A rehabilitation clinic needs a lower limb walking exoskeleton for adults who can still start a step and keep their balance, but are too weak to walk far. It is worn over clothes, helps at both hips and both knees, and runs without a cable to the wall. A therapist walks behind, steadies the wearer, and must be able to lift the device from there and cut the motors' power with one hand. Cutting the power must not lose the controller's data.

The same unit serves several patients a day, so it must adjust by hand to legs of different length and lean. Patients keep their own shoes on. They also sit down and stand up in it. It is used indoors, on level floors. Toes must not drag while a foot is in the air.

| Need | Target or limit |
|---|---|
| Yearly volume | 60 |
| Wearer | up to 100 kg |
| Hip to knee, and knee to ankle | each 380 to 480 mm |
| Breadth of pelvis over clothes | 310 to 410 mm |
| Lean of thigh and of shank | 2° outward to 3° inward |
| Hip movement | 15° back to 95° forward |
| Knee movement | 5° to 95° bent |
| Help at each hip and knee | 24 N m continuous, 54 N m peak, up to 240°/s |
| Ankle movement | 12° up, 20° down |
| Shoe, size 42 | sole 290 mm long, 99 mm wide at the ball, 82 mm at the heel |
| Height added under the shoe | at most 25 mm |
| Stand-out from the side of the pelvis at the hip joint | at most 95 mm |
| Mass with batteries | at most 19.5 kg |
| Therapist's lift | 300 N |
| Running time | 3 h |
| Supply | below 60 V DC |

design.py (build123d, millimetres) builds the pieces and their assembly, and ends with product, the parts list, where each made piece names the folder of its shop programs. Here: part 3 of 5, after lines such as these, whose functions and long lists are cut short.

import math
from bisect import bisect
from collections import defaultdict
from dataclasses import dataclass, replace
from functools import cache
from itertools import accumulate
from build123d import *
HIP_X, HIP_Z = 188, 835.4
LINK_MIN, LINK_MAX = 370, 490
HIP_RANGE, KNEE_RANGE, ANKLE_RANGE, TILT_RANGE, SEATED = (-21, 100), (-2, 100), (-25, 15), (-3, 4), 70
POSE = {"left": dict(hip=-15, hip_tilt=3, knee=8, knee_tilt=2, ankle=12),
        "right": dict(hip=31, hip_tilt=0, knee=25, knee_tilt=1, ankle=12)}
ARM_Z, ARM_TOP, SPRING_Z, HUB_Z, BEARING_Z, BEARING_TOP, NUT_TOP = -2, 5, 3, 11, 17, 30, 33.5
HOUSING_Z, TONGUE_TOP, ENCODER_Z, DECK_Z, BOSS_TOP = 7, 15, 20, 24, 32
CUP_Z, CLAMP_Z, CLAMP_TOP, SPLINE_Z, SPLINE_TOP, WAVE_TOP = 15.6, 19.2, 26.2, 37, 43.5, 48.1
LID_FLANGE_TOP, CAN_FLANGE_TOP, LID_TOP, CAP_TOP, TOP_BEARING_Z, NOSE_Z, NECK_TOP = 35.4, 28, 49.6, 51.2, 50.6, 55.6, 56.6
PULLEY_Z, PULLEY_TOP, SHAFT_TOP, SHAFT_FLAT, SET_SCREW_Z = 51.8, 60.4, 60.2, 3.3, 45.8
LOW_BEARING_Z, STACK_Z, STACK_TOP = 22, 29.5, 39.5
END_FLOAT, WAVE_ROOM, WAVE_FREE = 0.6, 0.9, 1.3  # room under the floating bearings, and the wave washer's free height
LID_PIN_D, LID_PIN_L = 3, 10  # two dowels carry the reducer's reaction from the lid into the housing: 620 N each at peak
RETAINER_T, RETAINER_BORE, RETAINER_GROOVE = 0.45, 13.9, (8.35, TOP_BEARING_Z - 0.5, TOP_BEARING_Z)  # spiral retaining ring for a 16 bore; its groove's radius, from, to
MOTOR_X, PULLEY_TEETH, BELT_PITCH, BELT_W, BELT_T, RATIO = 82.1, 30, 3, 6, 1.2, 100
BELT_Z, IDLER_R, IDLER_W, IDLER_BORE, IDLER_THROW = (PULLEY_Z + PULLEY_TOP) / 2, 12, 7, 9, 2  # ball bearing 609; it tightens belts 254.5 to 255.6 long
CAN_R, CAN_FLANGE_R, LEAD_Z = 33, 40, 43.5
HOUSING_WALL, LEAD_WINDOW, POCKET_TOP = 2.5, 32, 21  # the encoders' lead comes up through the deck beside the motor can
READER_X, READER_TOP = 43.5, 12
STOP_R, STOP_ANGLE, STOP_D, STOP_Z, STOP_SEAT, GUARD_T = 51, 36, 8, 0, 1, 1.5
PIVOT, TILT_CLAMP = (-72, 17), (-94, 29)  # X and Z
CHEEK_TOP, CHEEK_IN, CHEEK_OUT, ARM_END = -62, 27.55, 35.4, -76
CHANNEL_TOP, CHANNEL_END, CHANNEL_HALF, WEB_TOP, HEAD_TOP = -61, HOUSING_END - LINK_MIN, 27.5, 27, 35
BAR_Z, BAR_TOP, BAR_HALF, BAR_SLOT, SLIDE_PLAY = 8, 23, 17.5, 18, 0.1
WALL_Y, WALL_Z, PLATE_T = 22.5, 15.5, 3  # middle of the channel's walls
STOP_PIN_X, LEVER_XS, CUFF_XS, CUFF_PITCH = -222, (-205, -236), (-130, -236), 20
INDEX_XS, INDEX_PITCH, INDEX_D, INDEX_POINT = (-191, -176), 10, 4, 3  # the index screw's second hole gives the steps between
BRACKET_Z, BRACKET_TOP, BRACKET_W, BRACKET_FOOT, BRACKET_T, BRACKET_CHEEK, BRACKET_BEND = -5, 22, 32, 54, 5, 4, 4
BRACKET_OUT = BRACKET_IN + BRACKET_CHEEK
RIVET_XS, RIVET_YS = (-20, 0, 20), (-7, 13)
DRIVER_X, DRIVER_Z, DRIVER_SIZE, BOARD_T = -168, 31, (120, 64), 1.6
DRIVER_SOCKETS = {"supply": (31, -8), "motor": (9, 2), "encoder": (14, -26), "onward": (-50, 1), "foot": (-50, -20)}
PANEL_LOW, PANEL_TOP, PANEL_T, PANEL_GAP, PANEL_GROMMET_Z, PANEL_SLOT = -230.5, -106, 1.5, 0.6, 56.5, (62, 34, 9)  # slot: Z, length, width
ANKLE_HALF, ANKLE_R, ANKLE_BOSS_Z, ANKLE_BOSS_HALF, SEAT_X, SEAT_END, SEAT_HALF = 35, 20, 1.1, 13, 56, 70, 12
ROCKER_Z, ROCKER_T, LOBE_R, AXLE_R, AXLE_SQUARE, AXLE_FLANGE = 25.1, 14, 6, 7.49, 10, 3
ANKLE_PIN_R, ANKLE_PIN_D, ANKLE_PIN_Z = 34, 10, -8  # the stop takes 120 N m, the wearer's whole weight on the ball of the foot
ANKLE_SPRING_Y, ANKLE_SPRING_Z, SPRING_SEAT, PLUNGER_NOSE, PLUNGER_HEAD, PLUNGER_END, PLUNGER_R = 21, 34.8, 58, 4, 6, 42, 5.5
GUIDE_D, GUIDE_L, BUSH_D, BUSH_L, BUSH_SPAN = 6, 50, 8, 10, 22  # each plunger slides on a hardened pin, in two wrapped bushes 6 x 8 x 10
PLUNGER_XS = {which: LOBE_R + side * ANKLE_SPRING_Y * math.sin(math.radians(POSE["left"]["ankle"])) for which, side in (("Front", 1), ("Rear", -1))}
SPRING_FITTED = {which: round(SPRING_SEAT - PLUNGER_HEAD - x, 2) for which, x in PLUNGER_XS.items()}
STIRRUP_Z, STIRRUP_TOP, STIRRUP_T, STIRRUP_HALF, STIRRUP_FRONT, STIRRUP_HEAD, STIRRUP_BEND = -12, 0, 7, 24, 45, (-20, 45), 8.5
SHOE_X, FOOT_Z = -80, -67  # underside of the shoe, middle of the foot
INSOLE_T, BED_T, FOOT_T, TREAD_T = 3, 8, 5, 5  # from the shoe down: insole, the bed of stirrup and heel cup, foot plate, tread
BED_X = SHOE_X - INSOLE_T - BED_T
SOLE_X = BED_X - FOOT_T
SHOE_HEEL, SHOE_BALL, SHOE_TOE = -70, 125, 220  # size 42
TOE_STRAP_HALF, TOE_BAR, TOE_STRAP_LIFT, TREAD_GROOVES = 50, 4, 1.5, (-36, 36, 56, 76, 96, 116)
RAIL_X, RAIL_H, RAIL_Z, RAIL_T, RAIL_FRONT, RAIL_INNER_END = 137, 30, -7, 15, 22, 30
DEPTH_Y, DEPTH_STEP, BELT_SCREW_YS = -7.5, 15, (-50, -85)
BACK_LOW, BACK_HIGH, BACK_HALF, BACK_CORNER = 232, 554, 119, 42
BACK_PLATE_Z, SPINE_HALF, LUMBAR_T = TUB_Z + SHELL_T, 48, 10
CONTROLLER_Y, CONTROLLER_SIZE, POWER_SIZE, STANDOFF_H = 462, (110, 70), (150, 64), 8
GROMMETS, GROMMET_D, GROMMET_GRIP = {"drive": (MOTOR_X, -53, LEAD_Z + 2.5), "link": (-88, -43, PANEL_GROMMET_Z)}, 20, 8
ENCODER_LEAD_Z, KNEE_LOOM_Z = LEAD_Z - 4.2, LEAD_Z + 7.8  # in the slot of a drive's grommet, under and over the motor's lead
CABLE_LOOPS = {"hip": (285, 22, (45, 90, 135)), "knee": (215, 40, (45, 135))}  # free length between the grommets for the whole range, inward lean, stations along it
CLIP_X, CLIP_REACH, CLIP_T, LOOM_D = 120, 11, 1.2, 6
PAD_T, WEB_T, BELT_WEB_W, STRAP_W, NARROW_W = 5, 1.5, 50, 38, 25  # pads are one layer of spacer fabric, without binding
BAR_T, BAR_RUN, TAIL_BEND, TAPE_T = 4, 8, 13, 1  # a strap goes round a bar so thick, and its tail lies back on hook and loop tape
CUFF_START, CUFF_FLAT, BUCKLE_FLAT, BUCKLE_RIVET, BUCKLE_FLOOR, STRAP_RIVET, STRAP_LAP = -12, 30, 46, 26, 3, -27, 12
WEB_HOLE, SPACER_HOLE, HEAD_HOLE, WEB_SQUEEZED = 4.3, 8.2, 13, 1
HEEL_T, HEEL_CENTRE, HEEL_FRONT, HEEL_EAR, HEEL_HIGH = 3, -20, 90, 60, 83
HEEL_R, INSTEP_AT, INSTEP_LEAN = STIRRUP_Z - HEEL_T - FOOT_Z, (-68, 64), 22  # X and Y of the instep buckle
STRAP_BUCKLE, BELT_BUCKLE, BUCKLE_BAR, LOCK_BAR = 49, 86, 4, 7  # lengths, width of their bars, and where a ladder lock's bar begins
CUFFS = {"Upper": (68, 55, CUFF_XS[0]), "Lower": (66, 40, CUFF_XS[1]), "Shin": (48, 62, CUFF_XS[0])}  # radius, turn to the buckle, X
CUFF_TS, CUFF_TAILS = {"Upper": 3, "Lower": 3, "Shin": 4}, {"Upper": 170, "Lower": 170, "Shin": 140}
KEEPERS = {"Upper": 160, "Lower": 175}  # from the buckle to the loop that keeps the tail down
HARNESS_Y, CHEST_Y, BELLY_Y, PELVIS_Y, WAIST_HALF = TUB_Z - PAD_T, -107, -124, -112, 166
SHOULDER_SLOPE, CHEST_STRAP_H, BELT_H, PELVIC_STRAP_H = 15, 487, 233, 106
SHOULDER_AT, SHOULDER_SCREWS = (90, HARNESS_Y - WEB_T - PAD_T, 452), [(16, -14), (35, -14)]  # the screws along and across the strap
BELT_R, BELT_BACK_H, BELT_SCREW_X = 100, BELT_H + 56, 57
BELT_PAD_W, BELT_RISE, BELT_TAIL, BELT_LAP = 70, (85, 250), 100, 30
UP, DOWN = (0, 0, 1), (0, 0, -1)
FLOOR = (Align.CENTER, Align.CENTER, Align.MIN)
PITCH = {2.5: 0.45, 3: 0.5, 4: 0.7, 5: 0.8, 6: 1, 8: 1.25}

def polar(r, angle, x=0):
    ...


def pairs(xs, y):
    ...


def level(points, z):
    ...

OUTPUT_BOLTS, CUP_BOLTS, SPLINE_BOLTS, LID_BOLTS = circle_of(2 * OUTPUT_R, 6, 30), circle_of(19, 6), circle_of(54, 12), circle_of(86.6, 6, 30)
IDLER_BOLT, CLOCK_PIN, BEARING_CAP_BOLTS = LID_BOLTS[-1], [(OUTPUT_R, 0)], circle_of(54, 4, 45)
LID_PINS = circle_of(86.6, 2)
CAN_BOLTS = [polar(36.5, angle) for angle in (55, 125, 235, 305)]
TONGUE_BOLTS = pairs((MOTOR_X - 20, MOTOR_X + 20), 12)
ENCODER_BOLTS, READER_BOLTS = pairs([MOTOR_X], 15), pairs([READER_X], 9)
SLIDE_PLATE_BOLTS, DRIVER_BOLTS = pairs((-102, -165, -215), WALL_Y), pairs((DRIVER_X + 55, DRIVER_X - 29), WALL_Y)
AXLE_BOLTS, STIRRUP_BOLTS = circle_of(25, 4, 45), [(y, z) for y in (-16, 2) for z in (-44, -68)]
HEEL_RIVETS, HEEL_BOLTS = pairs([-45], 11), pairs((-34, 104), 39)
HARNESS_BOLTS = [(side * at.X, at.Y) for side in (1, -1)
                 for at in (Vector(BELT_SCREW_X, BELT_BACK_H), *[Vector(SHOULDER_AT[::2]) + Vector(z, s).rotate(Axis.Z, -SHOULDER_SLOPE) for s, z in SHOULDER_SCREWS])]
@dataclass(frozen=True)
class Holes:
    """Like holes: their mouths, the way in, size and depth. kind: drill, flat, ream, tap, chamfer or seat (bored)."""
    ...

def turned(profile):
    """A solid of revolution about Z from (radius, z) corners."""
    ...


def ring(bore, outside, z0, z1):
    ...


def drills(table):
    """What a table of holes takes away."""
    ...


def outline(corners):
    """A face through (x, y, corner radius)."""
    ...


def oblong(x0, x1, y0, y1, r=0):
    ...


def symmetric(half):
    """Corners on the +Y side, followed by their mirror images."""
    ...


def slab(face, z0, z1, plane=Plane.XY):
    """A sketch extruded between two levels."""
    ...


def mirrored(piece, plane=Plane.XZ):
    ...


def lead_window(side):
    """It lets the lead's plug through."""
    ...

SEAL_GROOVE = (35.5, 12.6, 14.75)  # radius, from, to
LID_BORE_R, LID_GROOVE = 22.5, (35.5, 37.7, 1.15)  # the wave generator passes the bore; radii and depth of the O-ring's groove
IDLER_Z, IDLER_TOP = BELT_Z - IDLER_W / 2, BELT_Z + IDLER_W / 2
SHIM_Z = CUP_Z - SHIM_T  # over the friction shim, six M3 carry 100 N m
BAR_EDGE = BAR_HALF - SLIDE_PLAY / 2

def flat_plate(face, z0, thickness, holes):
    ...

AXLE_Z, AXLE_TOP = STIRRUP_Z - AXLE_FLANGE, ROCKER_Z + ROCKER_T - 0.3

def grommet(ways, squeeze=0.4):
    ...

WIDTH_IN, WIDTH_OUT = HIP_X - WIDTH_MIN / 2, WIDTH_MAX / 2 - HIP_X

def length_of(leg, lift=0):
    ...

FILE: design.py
def walk(track, s):
    """The point s along a track of straights and (radius, angle) bends that starts along X, and its heading there."""
    at, heading = Vector(), 0
    for leg in track:
        run = min(s, length_of(leg))
        if isinstance(leg, tuple):
            turn = leg[1] * run / length_of(leg)
            at, heading = at + Vector(polar(2 * leg[0] * math.sin(math.radians(abs(turn) / 2)), heading + turn / 2)), heading + turn
        else:
            at += Vector(polar(run, heading))
        s -= run
    return at, heading


def beside(track, s, lift):
    at, heading = walk(track, s)
    return at + Vector(polar(lift, heading - 90))


def trace(track, s0, s1, lift):
    """The lines and arcs that run lift outside a track from s0 to s1."""
    marks = [s0, *[s for s in accumulate(map(length_of, track)) if s0 + 0.01 < s < s1 - 0.01], s1]
    runs = [[beside(track, s, lift) for s in (a, (a + b) / 2, b)] for a, b in zip(marks, marks[1:])]
    return [Edge.make_line(a, c) if ((a + c) / 2 - b).length < 1e-6 else Edge.make_three_point_arc(a, b, c) for a, b, c in runs]


@dataclass(frozen=True)
class Band:
    """Flat stock bent round a track in XY, its inner face lift outside it. corners: (along the track, Z, radius)."""
    track: tuple
    lift: float
    t: float
    corners: list
    start: tuple = (0, 0, 0)  # X, Y and heading of the track's start

    @property
    def origin(self):
        return Pos(*self.start[:2]) * Rot(0, 0, self.start[2])

    def middle(self):
        """The track of its middle layer."""
        lift = self.lift + self.t / 2
        starts = [0, *accumulate(map(length_of, self.track))]
        def stretched(s):
            return sum(min(max((s - start) / length_of(leg), 0), 1) * length_of(leg, lift) for leg, start in zip(self.track, starts))
        return tuple((leg[0] + lift, leg[1]) if isinstance(leg, tuple) else leg for leg in self.track), [(stretched(s), z, r) for s, z, r in self.corners]

    def flipped(self):
        return replace(self, corners=[(s, -z, r) for s, z, r in self.corners])

    def on(self, s, z=0):
        """A place on its outer face: X along the track, Z outward."""
        heading = walk(self.track, s)[1]
        return self.origin * Plane(beside(self.track, s, self.lift + self.t) + Vector(0, 0, z), Vector(polar(1, heading)), Vector(polar(1, heading - 90))).location


def strip(s0, s1, width, r=0):
    return [(s0, -width / 2, r), (s1, -width / 2, r), (s1, width / 2, r), (s0, width / 2, r)]


def run_of(track):
    return sum(map(length_of, track))


def stretch(track, s0, s1, lift=0):
    """The part of a track from s0 to s1, lift outside it."""
    runs = [(leg, min(end, s1) - max(end - length_of(leg), s0)) for leg, end in zip(track, accumulate(map(length_of, track)))]
    return tuple((leg[0] + lift, leg[1] * run / length_of(leg)) if isinstance(leg, tuple) else run for leg, run in runs if run > 0.01)


def tail(track, length, over):
    """The track of a strap's free end: from its tip along the strap, up on to the buckle, over it and round its bar."""
    lift, fold, landing = WEB_T + TAPE_T, (BAR_T + WEB_T) / 2, stretch(track, over, length)[0]
    if isinstance(landing, tuple):
        a, b = landing[0] + 2 * fold - TAIL_BEND, landing[0] + lift + TAIL_BEND
        turn = math.acos((a * a + b * b - 4 * TAIL_BEND ** 2) / (2 * a * b))
        climb, ramp = math.asin(a * math.sin(turn) / (2 * TAIL_BEND)), landing[0] * turn
    else:
        turn, climb = 0, math.acos(1 - (2 * fold - lift) / (2 * TAIL_BEND))
        ramp = 2 * TAIL_BEND * math.sin(climb)
    lying = [(leg[0], -leg[1]) if isinstance(leg, tuple) else leg for leg in stretch(track, over + ramp, length, lift)[::-1]]
    return (*lying, (TAIL_BEND, math.degrees(climb)), (TAIL_BEND, -math.degrees(climb + turn)), over, (fold, -180))


def strap(track, s0, s1, width, free, lift=0, over=BAR_RUN, both=False):
    """Webbing on a track from a buckle's bar at s0 to s1, with a free tail by which it is drawn tight or let out."""
    lead = tail(stretch(track, s0, math.inf, lift + WEB_T / 2), free, over)
    legs = (*lead, *stretch(track, s0, s1, lift + WEB_T / 2), *lead[::-1] * both)
    at, heading = walk(lead, math.inf)
    turn = walk(track, s0)[1] - heading
    start = beside(track, s0, lift + WEB_T / 2) - at.rotate(Axis.Z, turn)
    return Band(legs, -WEB_T / 2, WEB_T, strip(0, run_of(legs), width), (start.X, start.Y, turn))


def bent(band, holes=()):
    """The band's solid: a curved wall, trimmed square to its faces along the flat pattern. holes: (along, Z, diameter)."""
    track, corners = band.middle()
    shaped = any(r for _, _, r in corners)
    s0, s1 = min(c[0] for c in corners) - shaped, max(c[0] for c in corners) + shaped
    z0, z1 = min(c[1] for c in corners) - shaped, max(c[1] for c in corners) + shaped
    ends = [Edge.make_line(beside(track, s, -band.t / 2), beside(track, s, band.t / 2)) for s in (s0, s1)]
    wall = Solid.extrude(Pos(0, 0, z0) * Face(Wire(trace(track, s0, s1, -band.t / 2) + trace(track, s0, s1, band.t / 2) + ends)), (0, 0, z1 - z0))
    if shaped:
        step, reach = min(5, *[leg[0] / 2 for leg in track if isinstance(leg, tuple)]), 0.7 * band.t

        def wrapped(edge, lift):
            count = max(6, round(edge.length / step))
            flat = [edge @ (k / count) for k in range(count + 1)]
            return Edge.make_spline([beside(track, p.X, lift) + Vector(0, 0, p.Y) for p in flat], parameters=list(range(count + 1)))
        knife = Shell([Face.make_surface_from_curves(wrapped(edge, -reach), wrapped(edge, reach)) for edge in outline(corners).edges()])
        wall = min(wall.split(knife, Keep.ALL), key=lambda part: part.bounding_box().size.Z)
    with BuildPart() as part:
        add(band.origin * Pos(0, -band.lift - band.t / 2) * wall)
        for s, z, d in holes:
            with Locations(band.on(s, z)):
                Cylinder(d / 2, 3 * band.t, mode=Mode.SUBTRACT)
    return part.part


CUFF_REAR = 60  # degrees of each cuff's track that lie behind its flat on the link


def cuff_track(name):
    """Round the leg: a flat at the link, a flat under the buckle, and a straight that closes the loop."""
    r, turn, _ = CUFFS[name]
    across = Vector(CUFF_FLAT, 0) + Vector(polar(BUCKLE_FLAT, turn))
    slant = math.degrees(math.atan2(across.Y, across.X))
    return ((r, CUFF_REAR), CUFF_FLAT, (r, turn), BUCKLE_FLAT, (r, 180 + slant - turn), across.length, (r, 180 - slant))


def cuff_marks(name):
    """Where the link's flat and the buckle's flat begin, and where the track ends."""
    marks = list(accumulate(map(length_of, cuff_track(name))))
    return marks[0], marks[2], marks[-1]


# Shells, measured from the start of the link's flat; Z runs down the leg.
CUFF_SHAPES = {"Upper": [(-36, -40, 24), (70, -42, 40), (146, -26, 14), (146, 40, 14), (-36, 42, 24)],
               "Lower": [(-36, -34, 22), (128, -34, 14), (128, 34, 14), (-36, 34, 22)],
               "Shin": [(-36, -52, 34), (196, -56, 16), (196, 26, 14), (168, 86, 34), (78, 86, 34), (50, 30, 16), (-36, 30, 18)]}
PAD_SHAPES = {"Upper": [(-44, -48, 30), (70, -50, 46), (154, -33, 20), (154, 48, 20), (-44, 50, 30)],
              "Lower": [(-44, -42, 28), (136, -42, 20), (136, 42, 20), (-44, 42, 28)],
              "Shin": [(-43, -61, 40), (204, -66, 22), (204, 28, 20), (173, 93, 40), (73, 93, 40), (45, 37, 10), (-43, 37, 24)]}
BUCKLE_MOUTH = 38  # the strap turns round the bar this far along the buckle


def cuff_shell(name):
    return Band(cuff_track(name), -CUFF_TS[name], CUFF_TS[name], [(cuff_marks(name)[0] + s, z, r) for s, z, r in CUFF_SHAPES[name]])


def strap_rivets(along):
    return [(along, side * STRAP_W / 4, 4.1) for side in (1, -1)]


def cuff_rivets(name):
    flat, buckle, _ = cuff_marks(name)
    return [*[(flat + y - CUFF_START, x, 4.1) for x in RIVET_XS for y in RIVET_YS], (buckle + BUCKLE_RIVET, 0, 4.1), *strap_rivets(flat + STRAP_RIVET)]


def cuff(name):
    """The shell is metal: it stands 55 to 70 in from the link, and carries the drive's whole push, with 190 MPa at most."""
    return bent(cuff_shell(name), cuff_rivets(name))


def cuff_pad(name):
    return Band(cuff_track(name), -CUFF_TS[name] - PAD_T, PAD_T, [(cuff_marks(name)[0] + s, z, r) for s, z, r in PAD_SHAPES[name]])

def cuff_strap(name):
    """Its rear end is riveted to the shell."""
    _, buckle, end = cuff_marks(name)
    return strap(cuff_track(name), buckle + BUCKLE_MOUTH, end + STRAP_RIVET + STRAP_LAP, STRAP_W, CUFF_TAILS[name])


def cuff_strap_holes(name):
    return strap_rivets(run_of(cuff_strap(name).track) - STRAP_LAP * (1 + WEB_T / 2 / CUFFS[name][0]))


# The instep strap runs from its buckle on the heel cup's outer ear to a rivet in the inner one; the toe strap round a bar at each edge of the foot plate.
INSTEP_TRACK = (BUCKLE_FLAT, (36, 90), 2 * (HEEL_R + HEEL_T - 36), (36, 90), BUCKLE_FLAT)
INSTEP_RUN = run_of(INSTEP_TRACK)
INSTEP_PAD = Band(INSTEP_TRACK, -PAD_T, PAD_T, symmetric([(52, 19, 8), (84, 40, 30), (INSTEP_RUN - 84, 40, 30), (INSTEP_RUN - 52, 19, 8)]))
INSTEP_STRAP = strap(INSTEP_TRACK, BUCKLE_MOUTH, INSTEP_RUN - BUCKLE_RIVET + STRAP_LAP, STRAP_W, 110)
INSTEP_STRAP_HOLES = [(run_of(INSTEP_STRAP.track) - STRAP_LAP, 0, 4.1)]
TOE_RISE = SHOE_X + 24 - SOLE_X - TOE_STRAP_LIFT
TOE_TRACK = (TOE_RISE, (41, 90), 2 * (TOE_STRAP_HALF - 41), (41, 90), TOE_RISE)
TOE_STRAP = strap(TOE_TRACK, 0, run_of(TOE_TRACK), NARROW_W, 85, both=True)

# Webbing that is screwed to the frame carries the harness; the pads only line it, and the screws' heads lie sunk in them.
# Shoulder straps run from the back plate over the shoulder and down the chest; Z is outward.
SHOULDER_TRACK = (44, (100, 90), SHOULDER_AT[1] - CHEST_Y - 200, (100, 90), 130)
SHOULDER_PAD = Band(SHOULDER_TRACK, 0, PAD_T, [(2, -46, 10), (200, -32, 200), (385, -12, 60), (466, 62, 8), (450, 78, 8), (362, 52, 200), (200, 32, 200), (2, 14, 10)])
SHOULDER_WEBBING = Band(SHOULDER_TRACK, PAD_T, WEB_T, [(4, -28, 2), (200, -12, 200), (372, 7, 100), (448, 55, 2), (436, 68, 2), (366, 31, 100), (200, 12, 200), (4, -3, 2)])
SHOULDER_PAD_HOLES, SHOULDER_WEBBING_HOLES = [[(*at, d) for at in SHOULDER_SCREWS] for d in (HEAD_HOLE, WEB_HOLE)]
SHOULDER_LOCK, SHOULDER_STRAP = (146, 424), strap((200,), LOCK_BAR, 76, NARROW_W, 130)  # X and Z of the ladder lock that the strap hangs from
SIDE_AT, SIDE_R = (128, CHEST_Y - PAD_T), 13
SIDE_TRACK = (WAIST_HALF + PAD_T + WEB_T - SIDE_AT[0] - SIDE_R, (SIDE_R, 90), 130)
SIDE_WEBBING = Band(SIDE_TRACK, 0, WEB_T, [(3, 355, 2), (152, 272, 2), (164, 294, 2), (15, 377, 2)])
CHEST_LOCK_X, CHEST_STRAP = 46, strap((200,), STRAP_BUCKLE / 2 - BUCKLE_BAR, 104, NARROW_W, 80, over=38)

# The abdominal belt runs from its buckle round the left side and the back to the buckle; Z is up from the hip axis.
BELT_SIDE = HARNESS_Y - WEB_T - PAD_T - BELLY_Y - 2 * BELT_R
BELT_TRACK = (WAIST_HALF - BELT_R, (BELT_R, 90), BELT_SIDE, (BELT_R, 90), 2 * (WAIST_HALF - BELT_R), (BELT_R, 90), BELT_SIDE, (BELT_R, 90), WAIST_HALF - BELT_R)
BELT_RUN = run_of(BELT_TRACK)


def belt_corners(run, width, start, rise, r):
    """Level at the buckle, and rising to the back between two places along the run."""
    half = [(start, BELT_H, r), (rise[0], BELT_H, 150), (rise[1], BELT_BACK_H, 150)]
    line = [*half, *[(run - s, z, r) for s, z, r in half[::-1]]]
    return [(s, z - side * width / 2, r) for side in (1, -1) for s, z, r in line[::side]]


def belt_pad():
    """Its right end slides under its left one."""
    front, *sides, last_side, last_bend, _ = BELT_TRACK
    track = (front + BELT_LAP, *sides, last_side - PAD_T - WEB_T, last_bend, front + BELT_LAP + PAD_T + WEB_T)
    return Band(track, 0, PAD_T, belt_corners(run_of(track), BELT_PAD_W, 2, [s + BELT_LAP for s in BELT_RISE], 6), (-BELT_LAP, 0, 0))


def belt_webbing():
    """One length, with a tail through each half of the buckle. It is sewn to the pad only behind the side webbing, and its front 200 a side runs free:
    from the 975 drawn it pulls in to a waist of 700, and lets out to 1100."""
    bar, lift = BELT_BUCKLE / 2 - BUCKLE_BAR, PAD_T + WEB_T / 2
    band = strap(BELT_TRACK, bar, BELT_RUN - bar, BELT_WEB_W, BELT_TAIL, PAD_T, both=True)
    run = run_of(band.track)
    return replace(band, corners=belt_corners(run, BELT_WEB_W, 2, [run / 2 - run_of(stretch(BELT_TRACK, s, BELT_RUN / 2, lift)) for s in BELT_RISE], 4))


ABDOMINAL_BELT, BELT_WEBBING = belt_pad(), belt_webbing()
ABDOMINAL_BELT_HOLES, BELT_WEBBING_HOLES = [[(run_of(band.track) / 2 + side * BELT_SCREW_X, BELT_BACK_H, d) for side in (1, -1)] for band, d in ((ABDOMINAL_BELT, HEAD_HOLE), (BELT_WEBBING, WEB_HOLE))]

# Pelvic pads run forward along the pelvic arms and round the hip bones; Z is down from the hip axis.
PELVIC_START, PELVIC_R = -104, 70
PELVIC_TRACK = (-PELVIS_Y - PELVIC_START - PELVIC_R, (PELVIC_R, 90), 36)
PELVIC_RUN = run_of(PELVIC_TRACK)
PELVIC_PAD = Band(PELVIC_TRACK, 0, PAD_T, [(2, -156, 12), (190, -146, 80), (PELVIC_RUN - 42, -152, 20), (PELVIC_RUN - 2, -PELVIC_STRAP_H - 14, 6), (PELVIC_RUN - 2, -PELVIC_STRAP_H + 14, 6),
                                          (PELVIC_RUN - 42, -64, 20), (180, -84, 60), (110, -66, 60), (2, -90, 12)])
PELVIC_LINE = [(6, RAIL_X, 2), (70, RAIL_X, 100), (210, PELVIC_STRAP_H, 100), (PELVIC_RUN - 8, PELVIC_STRAP_H, 2)]
PELVIC_WEBBING = Band(PELVIC_TRACK, PAD_T, WEB_T, [(s, side * NARROW_W / 2 - z, r) for side in (1, -1) for s, z, r in PELVIC_LINE[::side]])
PELVIC_PAD_HOLES, PELVIC_WEBBING_HOLES = [[(y - PELVIC_START, -RAIL_X, d) for y in BELT_SCREW_YS] for d in (HEAD_HOLE, WEB_HOLE)]
PELVIC_PAD_Z = RAIL_Z - WEB_T - PAD_T
PELVIC_STRAP = strap((HIP_X + PELVIC_PAD_Z - PELVIC_R, (PELVIC_R, 90)), STRAP_BUCKLE / 2 - BUCKLE_BAR, 130, NARROW_W, WIDTH_OUT + 60, PAD_T + WEB_T)  # a tail is left at full width
BACK_PAD, LUMBAR_PAD = (-106, 106, BACK_LOW + 12, BACK_HIGH - 12, 34), (-SPINE_HALF - 30, SPINE_HALF + 30, RAIL_X - 36, RAIL_X + 66, 24)


def make_left_upper_cuff():
    return cuff("Upper")


def make_left_upper_pad():
    return bent(cuff_pad("Upper"))


def make_upper_strap():
    return bent(cuff_strap("Upper"), cuff_strap_holes("Upper"))


def make_lower_cuff():
    return cuff("Lower")


def make_lower_pad():
    return bent(cuff_pad("Lower"))


def make_lower_strap():
    return bent(cuff_strap("Lower"), cuff_strap_holes("Lower"))


def make_left_shin_cuff():
    return cuff("Shin")


def make_left_shin_pad():
    return bent(cuff_pad("Shin"))


def make_shin_strap():
    return bent(cuff_strap("Shin"), cuff_strap_holes("Shin"))


def make_instep_strap():
    return bent(INSTEP_STRAP, INSTEP_STRAP_HOLES)


def make_instep_pad():
    return bent(INSTEP_PAD)


def make_toe_strap():
    return bent(TOE_STRAP)


def make_abdominal_belt():
    return bent(ABDOMINAL_BELT, ABDOMINAL_BELT_HOLES)


def make_belt_webbing():
    return bent(BELT_WEBBING, BELT_WEBBING_HOLES)


def make_shoulder_strap():
    return bent(SHOULDER_STRAP)


def make_left_shoulder_pad():
    return bent(SHOULDER_PAD, SHOULDER_PAD_HOLES)


def make_left_shoulder_webbing():
    return bent(SHOULDER_WEBBING, SHOULDER_WEBBING_HOLES)


def make_left_side_webbing():
    return bent(SIDE_WEBBING)


def make_left_pelvic_pad():
    return bent(PELVIC_PAD, PELVIC_PAD_HOLES)


def make_left_pelvic_webbing():
    return bent(PELVIC_WEBBING, PELVIC_WEBBING_HOLES)


def make_right_pelvic_webbing():
    return mirrored(make_left_pelvic_webbing(), Plane.XY)


def make_right_upper_cuff():
    return mirrored(make_left_upper_cuff(), Plane.XY)


def make_right_upper_pad():
    return mirrored(make_left_upper_pad(), Plane.XY)


def make_right_shin_cuff():
    return mirrored(make_left_shin_cuff(), Plane.XY)


def make_right_shin_pad():
    return mirrored(make_left_shin_pad(), Plane.XY)


def make_right_shoulder_pad():
    return mirrored(make_left_shoulder_pad(), Plane.XY)


def make_right_shoulder_webbing():
    return mirrored(make_left_shoulder_webbing(), Plane.XY)


def make_right_side_webbing():
    return mirrored(make_left_side_webbing(), Plane.XY)


def make_right_pelvic_pad():
    return mirrored(make_left_pelvic_pad(), Plane.XY)


def make_chest_strap():
    return bent(CHEST_STRAP)


def make_pelvic_strap():
    return bent(PELVIC_STRAP)


def make_back_pad():
    return flat_plate(oblong(*BACK_PAD), HARNESS_Y, PAD_T, [(SPACER_HOLE, HARNESS_BOLTS)])


def make_lumbar_pad():
    return slab(oblong(*LUMBAR_PAD), BACK_PLATE_Z - LUMBAR_T, BACK_PLATE_Z)


def tab_foot():
    """The catch by which the release tab is captive in its buckle."""
    return slab(outline(symmetric([(6, 6, 0), (4, 6, 0), (4, 10, 0), (2, 10, 0)])), -17, -8, Plane.ZY)


def strap_way(mouth, width):
    """The room for a strap that comes from +X under a buckle's bar, up through a slot, and back over the bar."""
    way = [(mouth - 4, 0), (mouth + 20, 0), (mouth + 20, WEB_T), (mouth, WEB_T), (mouth, WEB_T + BAR_T), (mouth + 20, WEB_T + BAR_T), (mouth + 20, 20), (mouth - 4, 20)]
    return slab(outline(level(way, 0)), -width / 2 - 0.5, width / 2 + 0.5, Plane.XZ)


def make_cuff_buckle():
    """Magnetic buckle for 38 webbing; the strap goes round its far bar."""
    with BuildPart() as buckle:
        add(slab(outline(symmetric([(4, 13, 6), (20, 23, 8), (BUCKLE_FLAT - 1, 23, 4)])), 0, 9))
        chamfer(buckle.edges().group_by(Axis.Z)[-1], 1.5)
        add(strap_way(BUCKLE_MOUTH, STRAP_W), mode=Mode.SUBTRACT)
        add(slab(oblong(0, 18, -11, 11), 6, 9), mode=Mode.SUBTRACT)
        add(tab_foot(), mode=Mode.SUBTRACT)
        with Locations((BUCKLE_RIVET - 6.5, 0, 9), (BUCKLE_RIVET + 6, 0, 9)):  # where its halves meet
            Box(0.8, 50, 2, mode=Mode.SUBTRACT)
        add(drills([Holes([(BUCKLE_RIVET, 0, 9)], DOWN, 4.1, 9, counterbore=(9, 9 - BUCKLE_FLOOR))]), mode=Mode.SUBTRACT)
    return buckle.part


def make_release_tab():
    with BuildPart() as tab:
        add(slab(outline(symmetric([(-18, 10, 6), (18, 11, 2)])), 6, 11))
        chamfer(tab.edges().group_by(Axis.Z)[-1], 1)
        add(tab_foot())
    return tab.part


def strap_buckle(width, length, high):
    """A side-release buckle, closed."""
    half = width / 2 + 3
    with BuildPart() as buckle:
        add(slab(oblong(-length / 2, length / 2, -half, half, 3), 0, high))
        chamfer(buckle.edges().group_by(Axis.Z)[-1], 1.2)
        with Locations(*pairs([-length / 12], half + 2)):  # bays where fingers reach the prongs
            Cylinder(length / 8, high, align=FLOOR, mode=Mode.SUBTRACT)
        add([Rot(0, 0, turn) * strap_way(length / 2 - BUCKLE_BAR, width) for turn in (0, 180)], mode=Mode.SUBTRACT)
        with Locations((length / 7, 0, high)):  # where the halves meet
            Box(0.8, 2 * half, 2, mode=Mode.SUBTRACT)
        Box(length - 22, width * 0.7, high - 3, align=FLOOR, mode=Mode.SUBTRACT)  # cored from behind
    return buckle.part


def buckle_half(keep):
    """The plug's prongs, inside the socket, are left off"""
    return strap_buckle(NARROW_W, STRAP_BUCKLE, 8).split(Plane.YZ.offset(STRAP_BUCKLE / 7), keep)


def make_strap_keeper():
    half, high = STRAP_W / 2 + 0.5, 2 * WEB_T + TAPE_T
    return slab(oblong(-half - 2, half + 2, -1.6, high + 2, 2) - oblong(-half, half, -0.1, high), -5, 5, Plane.YZ)


def make_ladder_lock():
    half = LOCK_BAR + BUCKLE_BAR
    with BuildPart() as lock:
        add(slab(oblong(-half, half, -16, 16, 3), 0, WEB_T + BAR_T))
        with Locations((2.5 - LOCK_BAR, 0), (LOCK_BAR - 2.5, 0)):
            Box(5, NARROW_W + 1, WEB_T + BAR_T, align=FLOOR, mode=Mode.SUBTRACT)
        Box(2 * half, NARROW_W + 1, WEB_T, align=FLOOR, mode=Mode.SUBTRACT)
    return lock.part


# ======== Standard parts ========
CAP_HEAD = {2.5: (4.5, 2), 3: (5.5, 2.5), 8: (13, 6)}  # head, key
BUTTON_HEAD = {3: (5.7, 2), 4: (7.6, 2.5), 5: (9.5, 3), 6: (10.5, 4)}


def socketed(profile, key, top, depth):
    with BuildPart() as part:
        add(turned(profile))
        with BuildSketch(Plane.XY.offset(top)):
            RegularPolygon(key / 2, 6, major_radius=False)
        extrude(amount=-depth, mode=Mode.SUBTRACT)
    return part.part


def shank(d, length):
    return [(0, -length), (0.38 * d, -length), (d / 2, 0.12 * d - length)]


def cap_screw(d, length):
    head, key = CAP_HEAD[d]
    return socketed([*shank(d, length), (d / 2, 0), (head / 2, 0), (head / 2, 0.9 * d), (0.45 * head, d), (0, d)], key, d, 0.55 * d)


def button_screw(d, length):
    head, key = BUTTON_HEAD[d]
    return socketed([*shank(d, length), (d / 2, 0), (head / 2, 0), (head / 2, 0.08 * d), (0.45 * head, 0.22 * d), (0.24 * head, 0.55 * d), (0, 0.55 * d)], key, 0.55 * d, 0.35 * d)


def sunk_screw(d, length):
    return socketed([*shank(d, length), (d / 2, -0.62 * d), (1.12 * d, 0), (0, 0)], BUTTON_HEAD[d][1], 0, 0.44 * d)


def make_set_screw():
    return socketed([*shank(3, 5), (1.5, 0), (0, 0)], 1.5, 0, 2)


def make_pivot_screw():
    """Shoulder screw 8 x 8, M6, with its shoulder's end on z = 0."""
    return socketed([*shank(6, 9), (3, 0), (3.98, 0), (3.98, 8), (6.5, 8), (6.5, 12), (6, 12.5), (0, 12.5)], 4, 12.5, 3)


def rivet(grip):
    head = [(3.5, 0), (2.9, 1.3), (1.6, 2.1), (0, 2.4)]
    return turned([(2, 0), *head, *[(r, -grip - z) for r, z in head[::-1]], (2, -grip)])


def dowel(d, length):
    return turned([(0, 0), (d / 2 - 0.4, 0), (d / 2, 0.4), (d / 2, length - 0.4), (d / 2 - 0.4, length), (0, length)])


def hexagon(flats, bore, length, stud=0):
    """A nut, or with a stud a male and female standoff."""
    with BuildPart() as part:
        with BuildSketch():
            RegularPolygon(flats / 2, 6, major_radius=False)
        extrude(amount=length)
        with Locations((0, 0, length)):
            Hole(bore / 2, min(length - 1, 10) if stud else None)
        if stud:
            add(ring(0, bore, -stud, 0))
    return part.part


def make_clinch_standoff():
    return ring(3, 4.2, 0, STANDOFF_H)


# ======== Assembly ========
PLACES, BODIES = defaultdict(list), defaultdict(list, frame=[])
JOINS, JOINTS, STOPS, COUPLES, FOLLOWERS, LIMBS, DRIVES, SPRINGS, CABLES = [], [], [], [], [], [], [], [], []
SIDES = {"left": 1, "right": -1}
UNBUCKLED = {"pelvic strap": 80}  # the pelvic strap is opened and bent forward before the width is set
PELVIS = Pos(0, 0, HIP_Z)
BACK = Plane((0, 0, HIP_Z), (-1, 0, 0), (0, 1, 0)).location


@dataclass
class Link:
    """A body, and the frame that its pieces are drawn in."""
    body: str
    frame: Location

    def point(self, *at):
        return [round(v, 4) for v in (self.frame * Pos(*at)).position]

    def way(self, *along):
        return [round(v, 6) for v in (self.frame * Pos(*along)).position - self.frame.position]

    def at(self, place):
        return Link(self.body, self.frame * place)

    def via(self, at, along=None):
        return [self.body, self.point(*at), *([self.way(*along)] if along else [])]

    def copy(self, piece, place=Pos()):
        PLACES[piece].append(self.frame * place)
        BODIES[self.body].append(f"{piece}-{len(PLACES[piece])}")
        return BODIES[self.body][-1]


class Stage:
    """Pieces that are put together, step by step."""

    def __init__(self, name):
        self.name, self.steps = name, []

    def step(self, copies, link, way=UP, travel=90, path=()):
        self.steps.append({"put": copies, **({"path": [link.way(*move) for move in path]} if path else {"from": link.way(*way), "travel": travel})})

    def put(self, piece, link, place=Pos(), way=UP, travel=90, **joined):
        copy = link.copy(piece, place)
        self.step([copy], link, way, travel)
        JOINS.extend([copy, other, how] for how, other in joined.items())
        return copy

    def drive_in(self, piece, link, points, way=UP, travel=40, **joined):
        """Screws, washers, pins or inserts, their heads toward way."""
        copies = [link.copy(piece, Plane(at, z_dir=way).location) for at in points]
        self.step(copies, link, way, travel)
        JOINS.extend([copy, other, how] for copy in copies for how, other in joined.items())
        return copies

    def bearing(self, kind, fixed, turning, place, way=UP):
        rings = [fixed.copy(f"{kind} outer ring", place), Link(turning.body, fixed.frame).copy(f"{kind} inner ring", place)]
        self.step(rings, fixed, way)
        return rings

    def lay(self, piece, link, *to, through=None):
        """A belt or a strap, threaded in place, sewn to the copies named, and tied round a buckle's bar by its tail's hook and loop tape."""
        copy = link.copy(piece)
        self.steps.append({"put": [copy], "in_place": "threaded"})
        JOINS.extend([[copy, other, "sew"] for other in to] + [[copy, through, "tie"]] * bool(through))
        return copy

    def fit(self, other, link, way=UP, travel=120, path=()):
        self.steps.append({"group": other.name, "steps": other.steps})
        self.step([f"@{other.name}"], link, way, travel, path)

    def cover(self, piece, link, bolts, z, grommet):
        """A printed cover gets its inserts and its grommet, and goes on from outside."""
        aside = Stage(f"{piece} on {link.body}")
        cover = aside.put(piece, link)
        aside.drive_in("Insert M3", link, level(bolts, z), DOWN, press=cover)  # knurled, and set with heat
        if grommet:
            aside.put("Grommet", link.at(grommet.location), travel=30, press=cover)
        self.fit(aside, link)


def joint(name, kind, on, moves, at, axis, span=None, now=0, **more):
    JOINTS.append({"name": name, "type": kind, "on": on.body, "moves": moves.body, "at": on.point(*at), "axis": on.way(*axis),
                   **({"range": [end - now for end in span]} if span else {}), **more})


def raised(side):
    """Hip and knee as in sitting."""
    return {f"{side} {name}": SEATED - POSE[side][name] for name in ("hip", "knee")}


def build_drive(side, which, case):
    """One drive module on the link that carries it. Gives the stage, the output link, its arm and the housing."""
    s, name, angle = SIDES[side], f"{side} {which}", POSE[side][which]
    flexion, span = (-s, HIP_RANGE) if which == "hip" else (s, KNEE_RANGE)
    output = Link(f"{name} output", case.frame * Rot(0, 0, flexion * angle))
    wave, motor = Link(f"{name} input", case.frame), case.at(Pos(MOTOR_X, 0, 0) * Rot(0, 0, 90 - 90 * s))
    rotor, stage = Link(f"{name} rotor", motor.frame), Stage(f"{name} drive")
    idler_bolt = (IDLER_BOLT[0], s * IDLER_BOLT[1])
    eccentric = case.at(Pos(*idler_bolt) * Pos(IDLER_THROW, 0))
    idler = Link(f"{name} idler", eccentric.frame)

    housing = stage.put("Drive housing", case)
    stage.bearing("Roller bearing", case, output, Pos(0, 0, BEARING_Z))
    hub_stage = Stage(f"{name} hub")
    hub = hub_stage.put("Output hub", output)
    hub_stage.put("O-ring", output, Pos(0, 0, sum(SEAL_GROOVE[1:]) / 2))
    hub_stage.put("Encoder ring", output, way=DOWN, glue=hub)
    hub_stage.drive_in("Clock pin", output, level(CLOCK_PIN, HUB_Z + 5), DOWN, press=hub)
    stage.fit(hub_stage, case, DOWN)
    stage.put("Bearing nut", output)
    stage.drive_in("Lid pin", case, level(LID_PINS, LID_FLANGE_TOP - LID_PIN_L), press=housing)
    lid_stage = Stage(f"{name} lid")
    lid_stage.put("Gear lid", case)
    lid_stage.put("Circular spline", case, way=DOWN)
    lid_stage.drive_in("Cap screw M3x12", case, level(SPLINE_BOLTS, SPLINE_Z), DOWN)
    lid_stage.put("O-ring", case, Pos(0, 0, BEARING_TOP + LID_GROOVE[2] / 2), DOWN)
    stage.fit(lid_stage, case)
    stage.drive_in("Button screw M3x10", case, level([at for at in LID_BOLTS if math.dist(at, idler_bolt) > 1], LID_FLANGE_TOP))

    stage.put("Lead grommet", case, Pos(MOTOR_X, sum(lead_window(-s)[2:]) / 2, POCKET_TOP), DOWN, 30, press=housing)
    stage.put("Motor encoder", case, way=DOWN)
    stage.drive_in("Cap screw M2.5x5", case, level(ENCODER_BOLTS, ENCODER_Z - BOARD_T), DOWN)
    stage.put("Encoder reader", case, way=DOWN)
    stage.drive_in("Cap screw M2.5x8", case, level(READER_BOLTS, READER_TOP), DOWN)
    pin = stage.put("Stop pin", case, Pos(*polar(STOP_R, -flexion * STOP_ANGLE), STOP_Z), DOWN, press=housing)
    cup_stage = Stage(f"{name} flexspline")  # bolted up in the open; it is still round when it slides into the circular spline
    cup_stage.put("Series spring", output)
    cup_stage.put("Friction shim", output, Pos(0, 0, SHIM_Z))
    flexspline = cup_stage.put("Flexspline", output)
    cup_stage.put("Clamp ring", output)
    cup_stage.drive_in("Cap screw M3x16", output, level(CUP_BOLTS, CLAMP_TOP))
    stage.fit(cup_stage, case, DOWN)
    arm = stage.put(f"{which.title()} arm", output, way=DOWN)
    stage.drive_in("Sunk screw M4x16", output, level(OUTPUT_BOLTS, 0), DOWN)

    wave_stage = Stage(f"{name} wave generator")
    shaft = wave_stage.put("Input shaft", wave)
    _, pilot = wave_stage.bearing("Bearing 685", output, wave, Pos(0, 0, CLAMP_TOP - 5), DOWN)
    generator = wave_stage.put("Wave generator", wave)
    wave_stage.drive_in("Set screw M3x5", wave, [(SHAFT_FLAT + 5, 0, SET_SCREW_Z)], (1, 0, 0))
    wave_stage.drive_in("Set screw M3x5", wave, [(0, -9, SET_SCREW_Z)], (0, -1, 0))
    wave_stage.put("Shaft spacer", wave)
    stage.fit(wave_stage, case)
    cap_stage = Stage(f"{name} bearing cap")
    cap = cap_stage.put("Bearing cap", case)
    top = cap_stage.bearing("Bearing 688", case, wave, Pos(0, 0, TOP_BEARING_Z), DOWN)
    cap_stage.put("Retaining ring", case, Pos(0, 0, RETAINER_GROOVE[1]), DOWN, 20, snap=cap)
    stage.fit(cap_stage, case)
    stage.drive_in("Button screw M3x6", case, level(BEARING_CAP_BOLTS, CAP_TOP))

    stage.put("Wave washer", motor, Pos(0, 0, LOW_BEARING_Z - (WAVE_ROOM + WAVE_FREE) / 2))
    _, low = stage.bearing("Bearing 688", motor, rotor, Pos(0, 0, LOW_BEARING_Z))
    rotor_stage = Stage(f"{name} rotor")
    spindle = rotor_stage.put("Rotor shaft", rotor)
    magnets = rotor_stage.put("Motor rotor", rotor, way=DOWN, glue=spindle)
    rotor_stage.put("Encoder magnet", rotor, Pos(0, 0, LOW_BEARING_Z), DOWN, glue=spindle)
    stage.fit(rotor_stage, case)
    can_stage = Stage(f"{name} motor")
    can = can_stage.put("Motor can", motor)
    high = can_stage.bearing("Bearing 688", motor, rotor, Pos(0, 0, TOP_BEARING_Z), DOWN)
    stator = can_stage.put("Motor stator", motor, way=DOWN, glue=can)
    stage.fit(can_stage, case)
    stage.drive_in("Button screw M3x10", motor, level(CAN_BOLTS, CAN_FLANGE_TOP))
    JOINS.extend([race, seat, "press"] for race, seat in zip((pilot, low, *top, *high), (shaft, spindle, cap, shaft, can, spindle)))

    belt_stage = Stage(f"{name} belt")
    pulleys = [belt_stage.put("Pulley", link) for link in (rotor, wave)]
    belt = belt_stage.lay("Belt", case.at(Pos(0, 0, BELT_Z) * Rot(90 - 90 * s, 0, 0)))
    stage.fit(belt_stage, case)
    idler_stage = Stage(f"{name} idler")
    post = idler_stage.put("Idler post", eccentric)
    roller, inner = idler_stage.bearing("Bearing 609", idler, eccentric, Pos(0, 0, IDLER_Z))
    JOINS.append([inner, post, "glue"])
    stage.fit(idler_stage, case)
    stage.drive_in("Wide washer M3", eccentric, [(-IDLER_THROW, 0, IDLER_TOP)])
    stage.drive_in("Cap screw M3x35", eccentric, [(-IDLER_THROW, 0, IDLER_TOP + 0.8)])
    for link in (rotor, wave):
        stage.drive_in("Wide washer M3", link, [(0, 0, PULLEY_TOP)])
        stage.drive_in("Button screw M3x8", link, [(0, 0, PULLEY_TOP + 0.8)])

    joint(name, "hinge", case, output, (0, 0, BEARING_Z), (0, 0, flexion), span, angle)
    # The controller keeps 3 degrees inside the stops. The open knuckle leaves 18 to the housing up to 90 degrees; past that the drive only follows, and gives no flexing torque.
    STOPS.extend({"joint": name, "at": end - angle, "between": [arm, pin]} for end in span)
    joint(f"{name} input", "hinge", case, wave, (0, 0, SPLINE_Z), (0, 0, flexion))
    joint(f"{name} rotor", "hinge", case, rotor, (MOTOR_X, 0, STACK_Z), (0, 0, flexion))
    joint(f"{name} idler", "hinge", eccentric, idler, (0, 0, BELT_Z), (0, 0, flexion))
    COUPLES.append({"follows": f"{name} input", "drive": name, "ratio": -RATIO, "between": [generator, flexspline], "unit": True})
    COUPLES.append({"follows": f"{name} rotor", "drive": f"{name} input", "between": pulleys, "belt": belt})
    COUPLES.append({"follows": f"{name} idler", "drive": f"{name} input", "between": [roller, pulleys[1]], "belt": belt, "crossed": True})  # it runs on the belt's back
    DRIVES.append({"joint": name, "by": [stator, magnets], "rated": 24, "peak": 54, "speed": 240})
    return stage, output, arm, housing


def build_slide(leg, side, which, output, arm):
    """The channel under a joint, with its knuckle and its driver. Gives its link and its copy."""
    tilt, pivot = POSE[side][f"{which}_tilt"], Pos(PIVOT[0], 0, PIVOT[1])
    link = Link(f"{side} {'thigh' if which == 'hip' else 'shank'}", output.frame * pivot * Rot(0, -tilt, 0) * pivot.inverse())
    channel = leg.put("Link channel", link)
    for y in (1, -1):
        leg.drive_in("Pivot screw", link, [(PIVOT[0], y * CHANNEL_HALF, PIVOT[1])], (0, y, 0))
        washer, = leg.drive_in("Wide washer M6", link, [(TILT_CLAMP[0], y * CHEEK_OUT, TILT_CLAMP[1])], (0, y, 0))
        lever = leg.put("Tilt lever", link, Plane((TILT_CLAMP[0], y * (CHEEK_OUT + 1.6), TILT_CLAMP[1]), (-1, 0, 0), (0, y, 0)).location, (0, y, 0))
    joint(f"{link.body} tilt", "hinge", output, link, pivot.position, (0, -1, 0), TILT_RANGE, tilt, holds_by=[washer, arm], after=raised(side))
    STOPS.extend({"joint": f"{link.body} tilt", "at": end - tilt, "between": [lever, arm]} for end in TILT_RANGE)
    leg.put("Slide pin", link, Pos(STOP_PIN_X, 0, WEB_TOP - 20), press=channel)
    leg.put("Thermal pad", link, Pos(DRIVER_X, 0, DRIVER_Z), glue=channel)
    aside = Stage(f"{link.body} panel")
    panel = aside.put("Thigh panel" if which == "hip" else "Shank panel", link)
    aside.put("Grommet", link, Plane((PANEL_TOP, 0, PANEL_GROMMET_Z), UP, (1, 0, 0)).location, (1, 0, 0), 30, press=panel)
    leg.fit(aside, link)
    JOINS.append([panel, channel, "glue"])  # on a bead of sealant
    leg.step([link.copy("Driver board", Pos(DRIVER_X, 0, DRIVER_Z))], link, path=[(0, 0, 4), (0, 90, 0)])
    leg.drive_in("Button screw M3x8", link, level(DRIVER_BOLTS, DRIVER_Z + BOARD_T))
    return link, channel


def bolt_tongue(stage, piece, link, z=BAR_Z):
    copy = stage.put(piece, link, way=DOWN)
    stage.drive_in(f"Sunk screw M6x{DECK_Z - z}", link, level(TONGUE_BOLTS, z), DOWN)
    return copy


def hang_below(leg, side, link, channel, stage, below, block, bar, length, levers):
    """Lays the slide bar of the knee drive or the ankle in its channel."""
    s, index = SIDES[side], Link(f"{link.body} index", link.frame)
    leg.fit(stage, link, path=[(-30, 0, 0), (0, 0, -100)])
    stop = leg.put("Slide block", link, way=DOWN)
    leg.put("Slide plate", link, way=DOWN)
    leg.drive_in("Button screw M4x10", link, level(SLIDE_PLATE_BOLTS, BAR_Z - PLATE_T), DOWN)
    for x, handle in zip(levers, (1, -1)):
        lever = leg.put("Clamp lever", link, Plane((x, s * BAR_EDGE, WALL_Z), (handle, 0, 0), (0, s, 0)).location, (0, s, 0))
    at = next((x, -s * BAR_EDGE, WALL_Z) for x in INDEX_XS if (length + x - LINK_MIN - INDEX_XS[0]) % INDEX_PITCH == 0)
    leg.drive_in("Index screw", index, [at], (0, -s, 0))
    name, freed = f"{link.body} length", raised(side) | {index.body: 360 * (INDEX_POINT + 1) / PITCH[6]}
    joint(index.body, "screw", link, index, at, (0, -s, 0), (0, freed[index.body]), pitch=PITCH[6])
    joint(name, "slide", link, below, (CHANNEL_END, 0, WALL_Z), (-1, 0, 0), (LINK_MIN, LINK_MAX), length, holds_by=[lever, bar], after=freed)
    STOPS.extend([{"joint": name, "at": LINK_MIN - length, "between": [block, channel]}, {"joint": name, "at": LINK_MAX - length, "between": [bar, stop]}])


def add_buckle(stage, link, wall):
    parts = [link.copy("Cuff buckle"), link.copy("Release tab")]
    stage.step(parts, link, travel=20)
    stage.drive_in(f"Rivet 4x{wall + BUCKLE_FLOOR}", link, [(BUCKLE_RIVET, 0, BUCKLE_FLOOR)])
    return parts[0]


def rivet_strap(stage, link, wall):
    """A rivet squeezes the webbing under a wide washer."""
    stage.drive_in("Wide washer M4", link, [(0, 0, WEB_SQUEEZED)])
    stage.drive_in(f"Rivet 4x{wall + WEB_SQUEEZED + 1}", link, [(0, 0, WEB_SQUEEZED + 1)])


def build_cuff(leg, side, name, link):
    s, x, shell_band, (flat, buckle_flat, _) = SIDES[side], CUFFS[name][2], cuff_shell(name), cuff_marks(name)
    wrap = link.at(Plane((x, s * CUFF_START, BRACKET_Z), (0, s, 0), UP).location * shell_band.on(flat).inverse())
    stage, title = Stage(f"{side} {name.lower()} cuff"), "Lower" if name == "Lower" else f"{side.title()} {name.lower()}"
    shell_copy = stage.put(f"{title} cuff", wrap)
    stage.put("Cuff bracket", link, Pos(x, 0, 0) * Rot(0, 0, 90 - 90 * s))
    stage.drive_in(f"Rivet 4x{CUFF_TS[name] + BRACKET_T}", link, [(x + k, s * y, BRACKET_Z + BRACKET_T) for k in RIVET_XS for y in RIVET_YS])
    band = stage.lay(f"{name} strap", wrap, through=add_buckle(stage, wrap.at(shell_band.on(buckle_flat)), CUFF_TS[name]))
    if name in KEEPERS:
        stage.put("Strap keeper", wrap.at(shell_band.on(buckle_flat + KEEPERS[name])), travel=20, sew=band)
    for along, z, _ in strap_rivets(flat + STRAP_RIVET):
        rivet_strap(stage, wrap.at(shell_band.on(along, z) * Pos(0, 0, -0.14)), CUFF_TS[name])  # the inner head seats on its rim in the curve
    stage.put(f"{title} pad", wrap, travel=200, glue=shell_copy)
    leg.fit(stage, link, DOWN, 200)
    for y in (1, -1):
        leg.drive_in("Button screw M5x12", link, [(x + k * CUFF_PITCH / 2, y * BRACKET_OUT, WALL_Z) for k in (1, -1)], (0, y, 0))

def build_foot(side, ankle):
    """Ankle block with its slide bar, and the sprung foot. Gives the stage, the block, the bar and the foot's link."""
    s, angle = SIDES[side], POSE[side]["ankle"]
    foot, binding = Link(f"{side} foot", ankle.frame * Rot(0, 0, -s * angle)), Stage(f"{side} foot")

    def flat(x):
        return Plane((x, 0, FOOT_Z), (0, s, 0), (1, 0, 0)).location
    cup = binding.put(f"{side.title()} heel cup", foot, flat(BED_X))
    instep = foot.at(Pos(INSTEP_AT[0], s * INSTEP_AT[1], STIRRUP_Z) * Rot(0, 0, s * INSTEP_LEAN) * Rot(-90, 0, 0))
    buckle = add_buckle(binding, instep.at(INSTEP_PAD.on(0)), HEEL_T)
    upright = binding.put(f"{side.title()} stirrup", foot, way=(-1, 0, 0), travel=150)
    binding.drive_in(f"Rivet 4x{STIRRUP_T + HEEL_T}", foot, level(HEEL_RIVETS, STIRRUP_Z + STIRRUP_T))
    binding.put("Ankle axle", foot, way=DOWN, travel=130)
    binding.drive_in("Sunk screw M4x12", foot, level(AXLE_BOLTS, AXLE_Z), DOWN)
    plate = binding.put(f"{side.title()} foot plate", foot, flat(SOLE_X), (-1, 0, 0))
    binding.drive_in("Sunk screw M5x12", foot, [(SOLE_X, s * y, z) for y, z in STIRRUP_BOLTS], (-1, 0, 0))
    binding.drive_in("Sunk screw M4x12", foot.at(flat(BED_X + BED_T)), level(HEEL_BOLTS, 0))
    binding.put("Sensor insole", foot, flat(SHOE_X - INSOLE_T / 2), (1, 0, 0), 140, glue=cup)
    binding.put("Tread", foot, flat(SOLE_X - TREAD_T / 2), (-1, 0, 0), glue=plate)
    binding.step([foot.copy(piece, flat(SHOE_X)) for piece in ("Shoe sole", "Shoe upper")], foot, (1, 0, 0), 140)
    binding.lay("Toe strap", foot.at(Pos(SOLE_X + TOE_STRAP_LIFT, s * SHOE_BALL, FOOT_Z + TOE_STRAP_HALF) * Rot(-90, 0, 0)), through=plate)
    binding.lay("Instep pad", instep, binding.lay("Instep strap", instep, through=buckle))
    rivet_strap(binding, instep.at(INSTEP_PAD.on(INSTEP_RUN - BUCKLE_RIVET)), HEEL_T)

    stage, plungers = Stage(f"{side} ankle"), {}
    block = stage.put("Ankle block", ankle)
    bar = bolt_tongue(stage, f"{side.title()} slide bar", ankle)
    stage.drive_in("Ankle bush", ankle, [(0, 0, DECK_Z)], press=block)
    stage.drive_in("Ankle bush", ankle, [(0, 0, ANKLE_BOSS_Z)], DOWN, press=block)
    pin = stage.put("Ankle pin", ankle, Pos(ANKLE_PIN_R, 0, ANKLE_PIN_Z), DOWN, press=block)
    for (which, x), forward in zip(PLUNGER_XS.items(), (1, -1)):
        line = ankle.at(Plane((0, s * forward * ANKLE_SPRING_Y, ANKLE_SPRING_Z), z_dir=(1, 0, 0)).location)
        plunger = Link(f"{side} {which.lower()} plunger", line.frame)
        stage.put("Guide pin", line, Pos(0, 0, SEAT_END - GUIDE_L), travel=60, press=block)
        spring = stage.put(f"{which} ankle spring", plunger, Pos(0, 0, SPRING_SEAT - SPRING_FITTED[which]), DOWN)
        aside = Stage(plunger.body)
        plungers[plunger.body] = aside.put("Spring plunger", plunger, Pos(0, 0, x))
        for depth in (BUSH_SPAN, BUSH_L):
            aside.put("Plunger bush", plunger, Pos(0, 0, x + PLUNGER_END - depth), travel=30, press=plungers[plunger.body])
        stage.fit(aside, line, DOWN, 110)  # a fork behind its nose holds it back while the rocker is fitted
        SPRINGS.append({"copy": spring, "from": line.via((0, 0, SPRING_SEAT)), "to": plunger.via((0, 0, x + PLUNGER_HEAD))})
        low, high = sorted(LOBE_R + forward * polar(ANKLE_SPRING_Y, end)[1] for end in ANKLE_RANGE)
        joint(plunger.body, "slide", line, plunger, (0, 0, x + PLUNGER_END - BUSH_SPAN / 2), UP, (low - 0.2, high + 0.2), x)
    stage.fit(binding, ankle, DOWN)
    rocker = stage.put("Ankle rocker", foot)
    stage.drive_in("Wide washer M5", foot, [(0, 0, ROCKER_Z + ROCKER_T)])
    stage.drive_in("Button screw M5x10", foot, [(0, 0, ROCKER_Z + ROCKER_T + 1.2)])
    FOLLOWERS.extend({"joint": name, "between": [plunger, rocker], "toward": -1} for name, plunger in plungers.items())
    joint(f"{side} ankle", "hinge", ankle, foot, (0, 0, TONGUE_TOP), (0, 0, -s), ANKLE_RANGE, angle, holds_by=[plungers[plunger.body], rocker], after=raised(side))
    STOPS.extend({"joint": f"{side} ankle", "at": end - angle, "between": [upright, pin]} for end in ANKLE_RANGE)
    return stage, block, bar, foot


def socket_on(link, name, high):
    x, y = DRIVER_SOCKETS[name]
    return link.at(Pos(DRIVER_X + x, y, DRIVER_Z + BOARD_T + high))


def cable(d, *through):
    CABLES.append({"d": d, "finish": "black rubber", "through": list(through)})


def wire_joint(s, which, case, link, supply):
    """Supply and bus, motor and Hall leads, and both encoders' lead, from a drive to its driver. The braided sleeve that binds them in the loop is left off"""
    (x0, y0, _), (x1, y1, _), (length, lean, stations) = GROMMETS["drive"], GROMMETS["link"], CABLE_LOOPS[which]

    def loop(z):
        """The slack behind the joint, as half an ellipse, and the way in through the grommets of the link's cover and panel."""
        start, end = Vector(case.point(x0, s * y0, z)), Vector(link.point(x1, s * y1, z))
        half = (start - end) / 2
        backward, inward = polar(math.sqrt(2 * (length / math.pi) ** 2 - half.length ** 2), lean)
        bulge = half.cross(Vector(case.way(0, 0, s))).normalized() * backward + Vector(case.way(*DOWN)) * inward
        slack = [[(case if angle <= 90 else link).body, [round(v, 2) for v in end + half * (1 + cos) + bulge * sin], [round(v, 3) for v in (bulge * cos - half * sin).normalized()]]
                 for angle in stations for cos, sin in [polar(1, angle)]]
        return [*slack, *[link.via((x1, s * y, z), (0, s, 0)) for y in (y1 - 1, PANEL_TOP - x1)], *[link.via((PANEL_TOP - x, 0, z), (-1, 0, 0)) for x in (0, GROMMET_GRIP + 3)]]
    plug = socket_on(link, "supply", 11)
    cable(LOOM_D, *supply, *loop(61), plug.via((0, 0, 0), DOWN))
    plug = socket_on(link, "motor", 11)
    cable(5, case.via((MOTOR_X, -s * 28, LEAD_Z), (0, -s, 0)), case.via((MOTOR_X, s * (y0 - 1), LEAD_Z), (0, -s, 0)),
          *loop(55), plug.via((17, 4, 17), (-1, 0, 0)), plug.via((0, 0, 0), DOWN))
    plug = socket_on(link, "encoder", 6)
    cable(3, *[case.via((MOTOR_X, -s * y, 16.7), (0, -s, 0)) for y in (19, 27)], *[case.via((MOTOR_X, -s * 36, z), UP) for z in (25.7, ENCODER_LEAD_Z - 9)],
          *[case.via((MOTOR_X, s * y, ENCODER_LEAD_Z), (0, -s, 0)) for y in (y0 + GROMMET_GRIP, y0 - 1)],
          *loop(50.5), link.via((-128, -15, 51), (-0.4, -1, 0)), plug.via((13, 0, 13), (-1, 0, 0)), plug.via((0, 0, 0), DOWN))
    cable(2, case.via((READER_X + 4, 0, 14), (1, 0, 0.6)), case.via((58, 0, 17.5), (1, 0, 0)), case.via((MOTOR_X - 6, 0, 17), (1, 0, 0)))
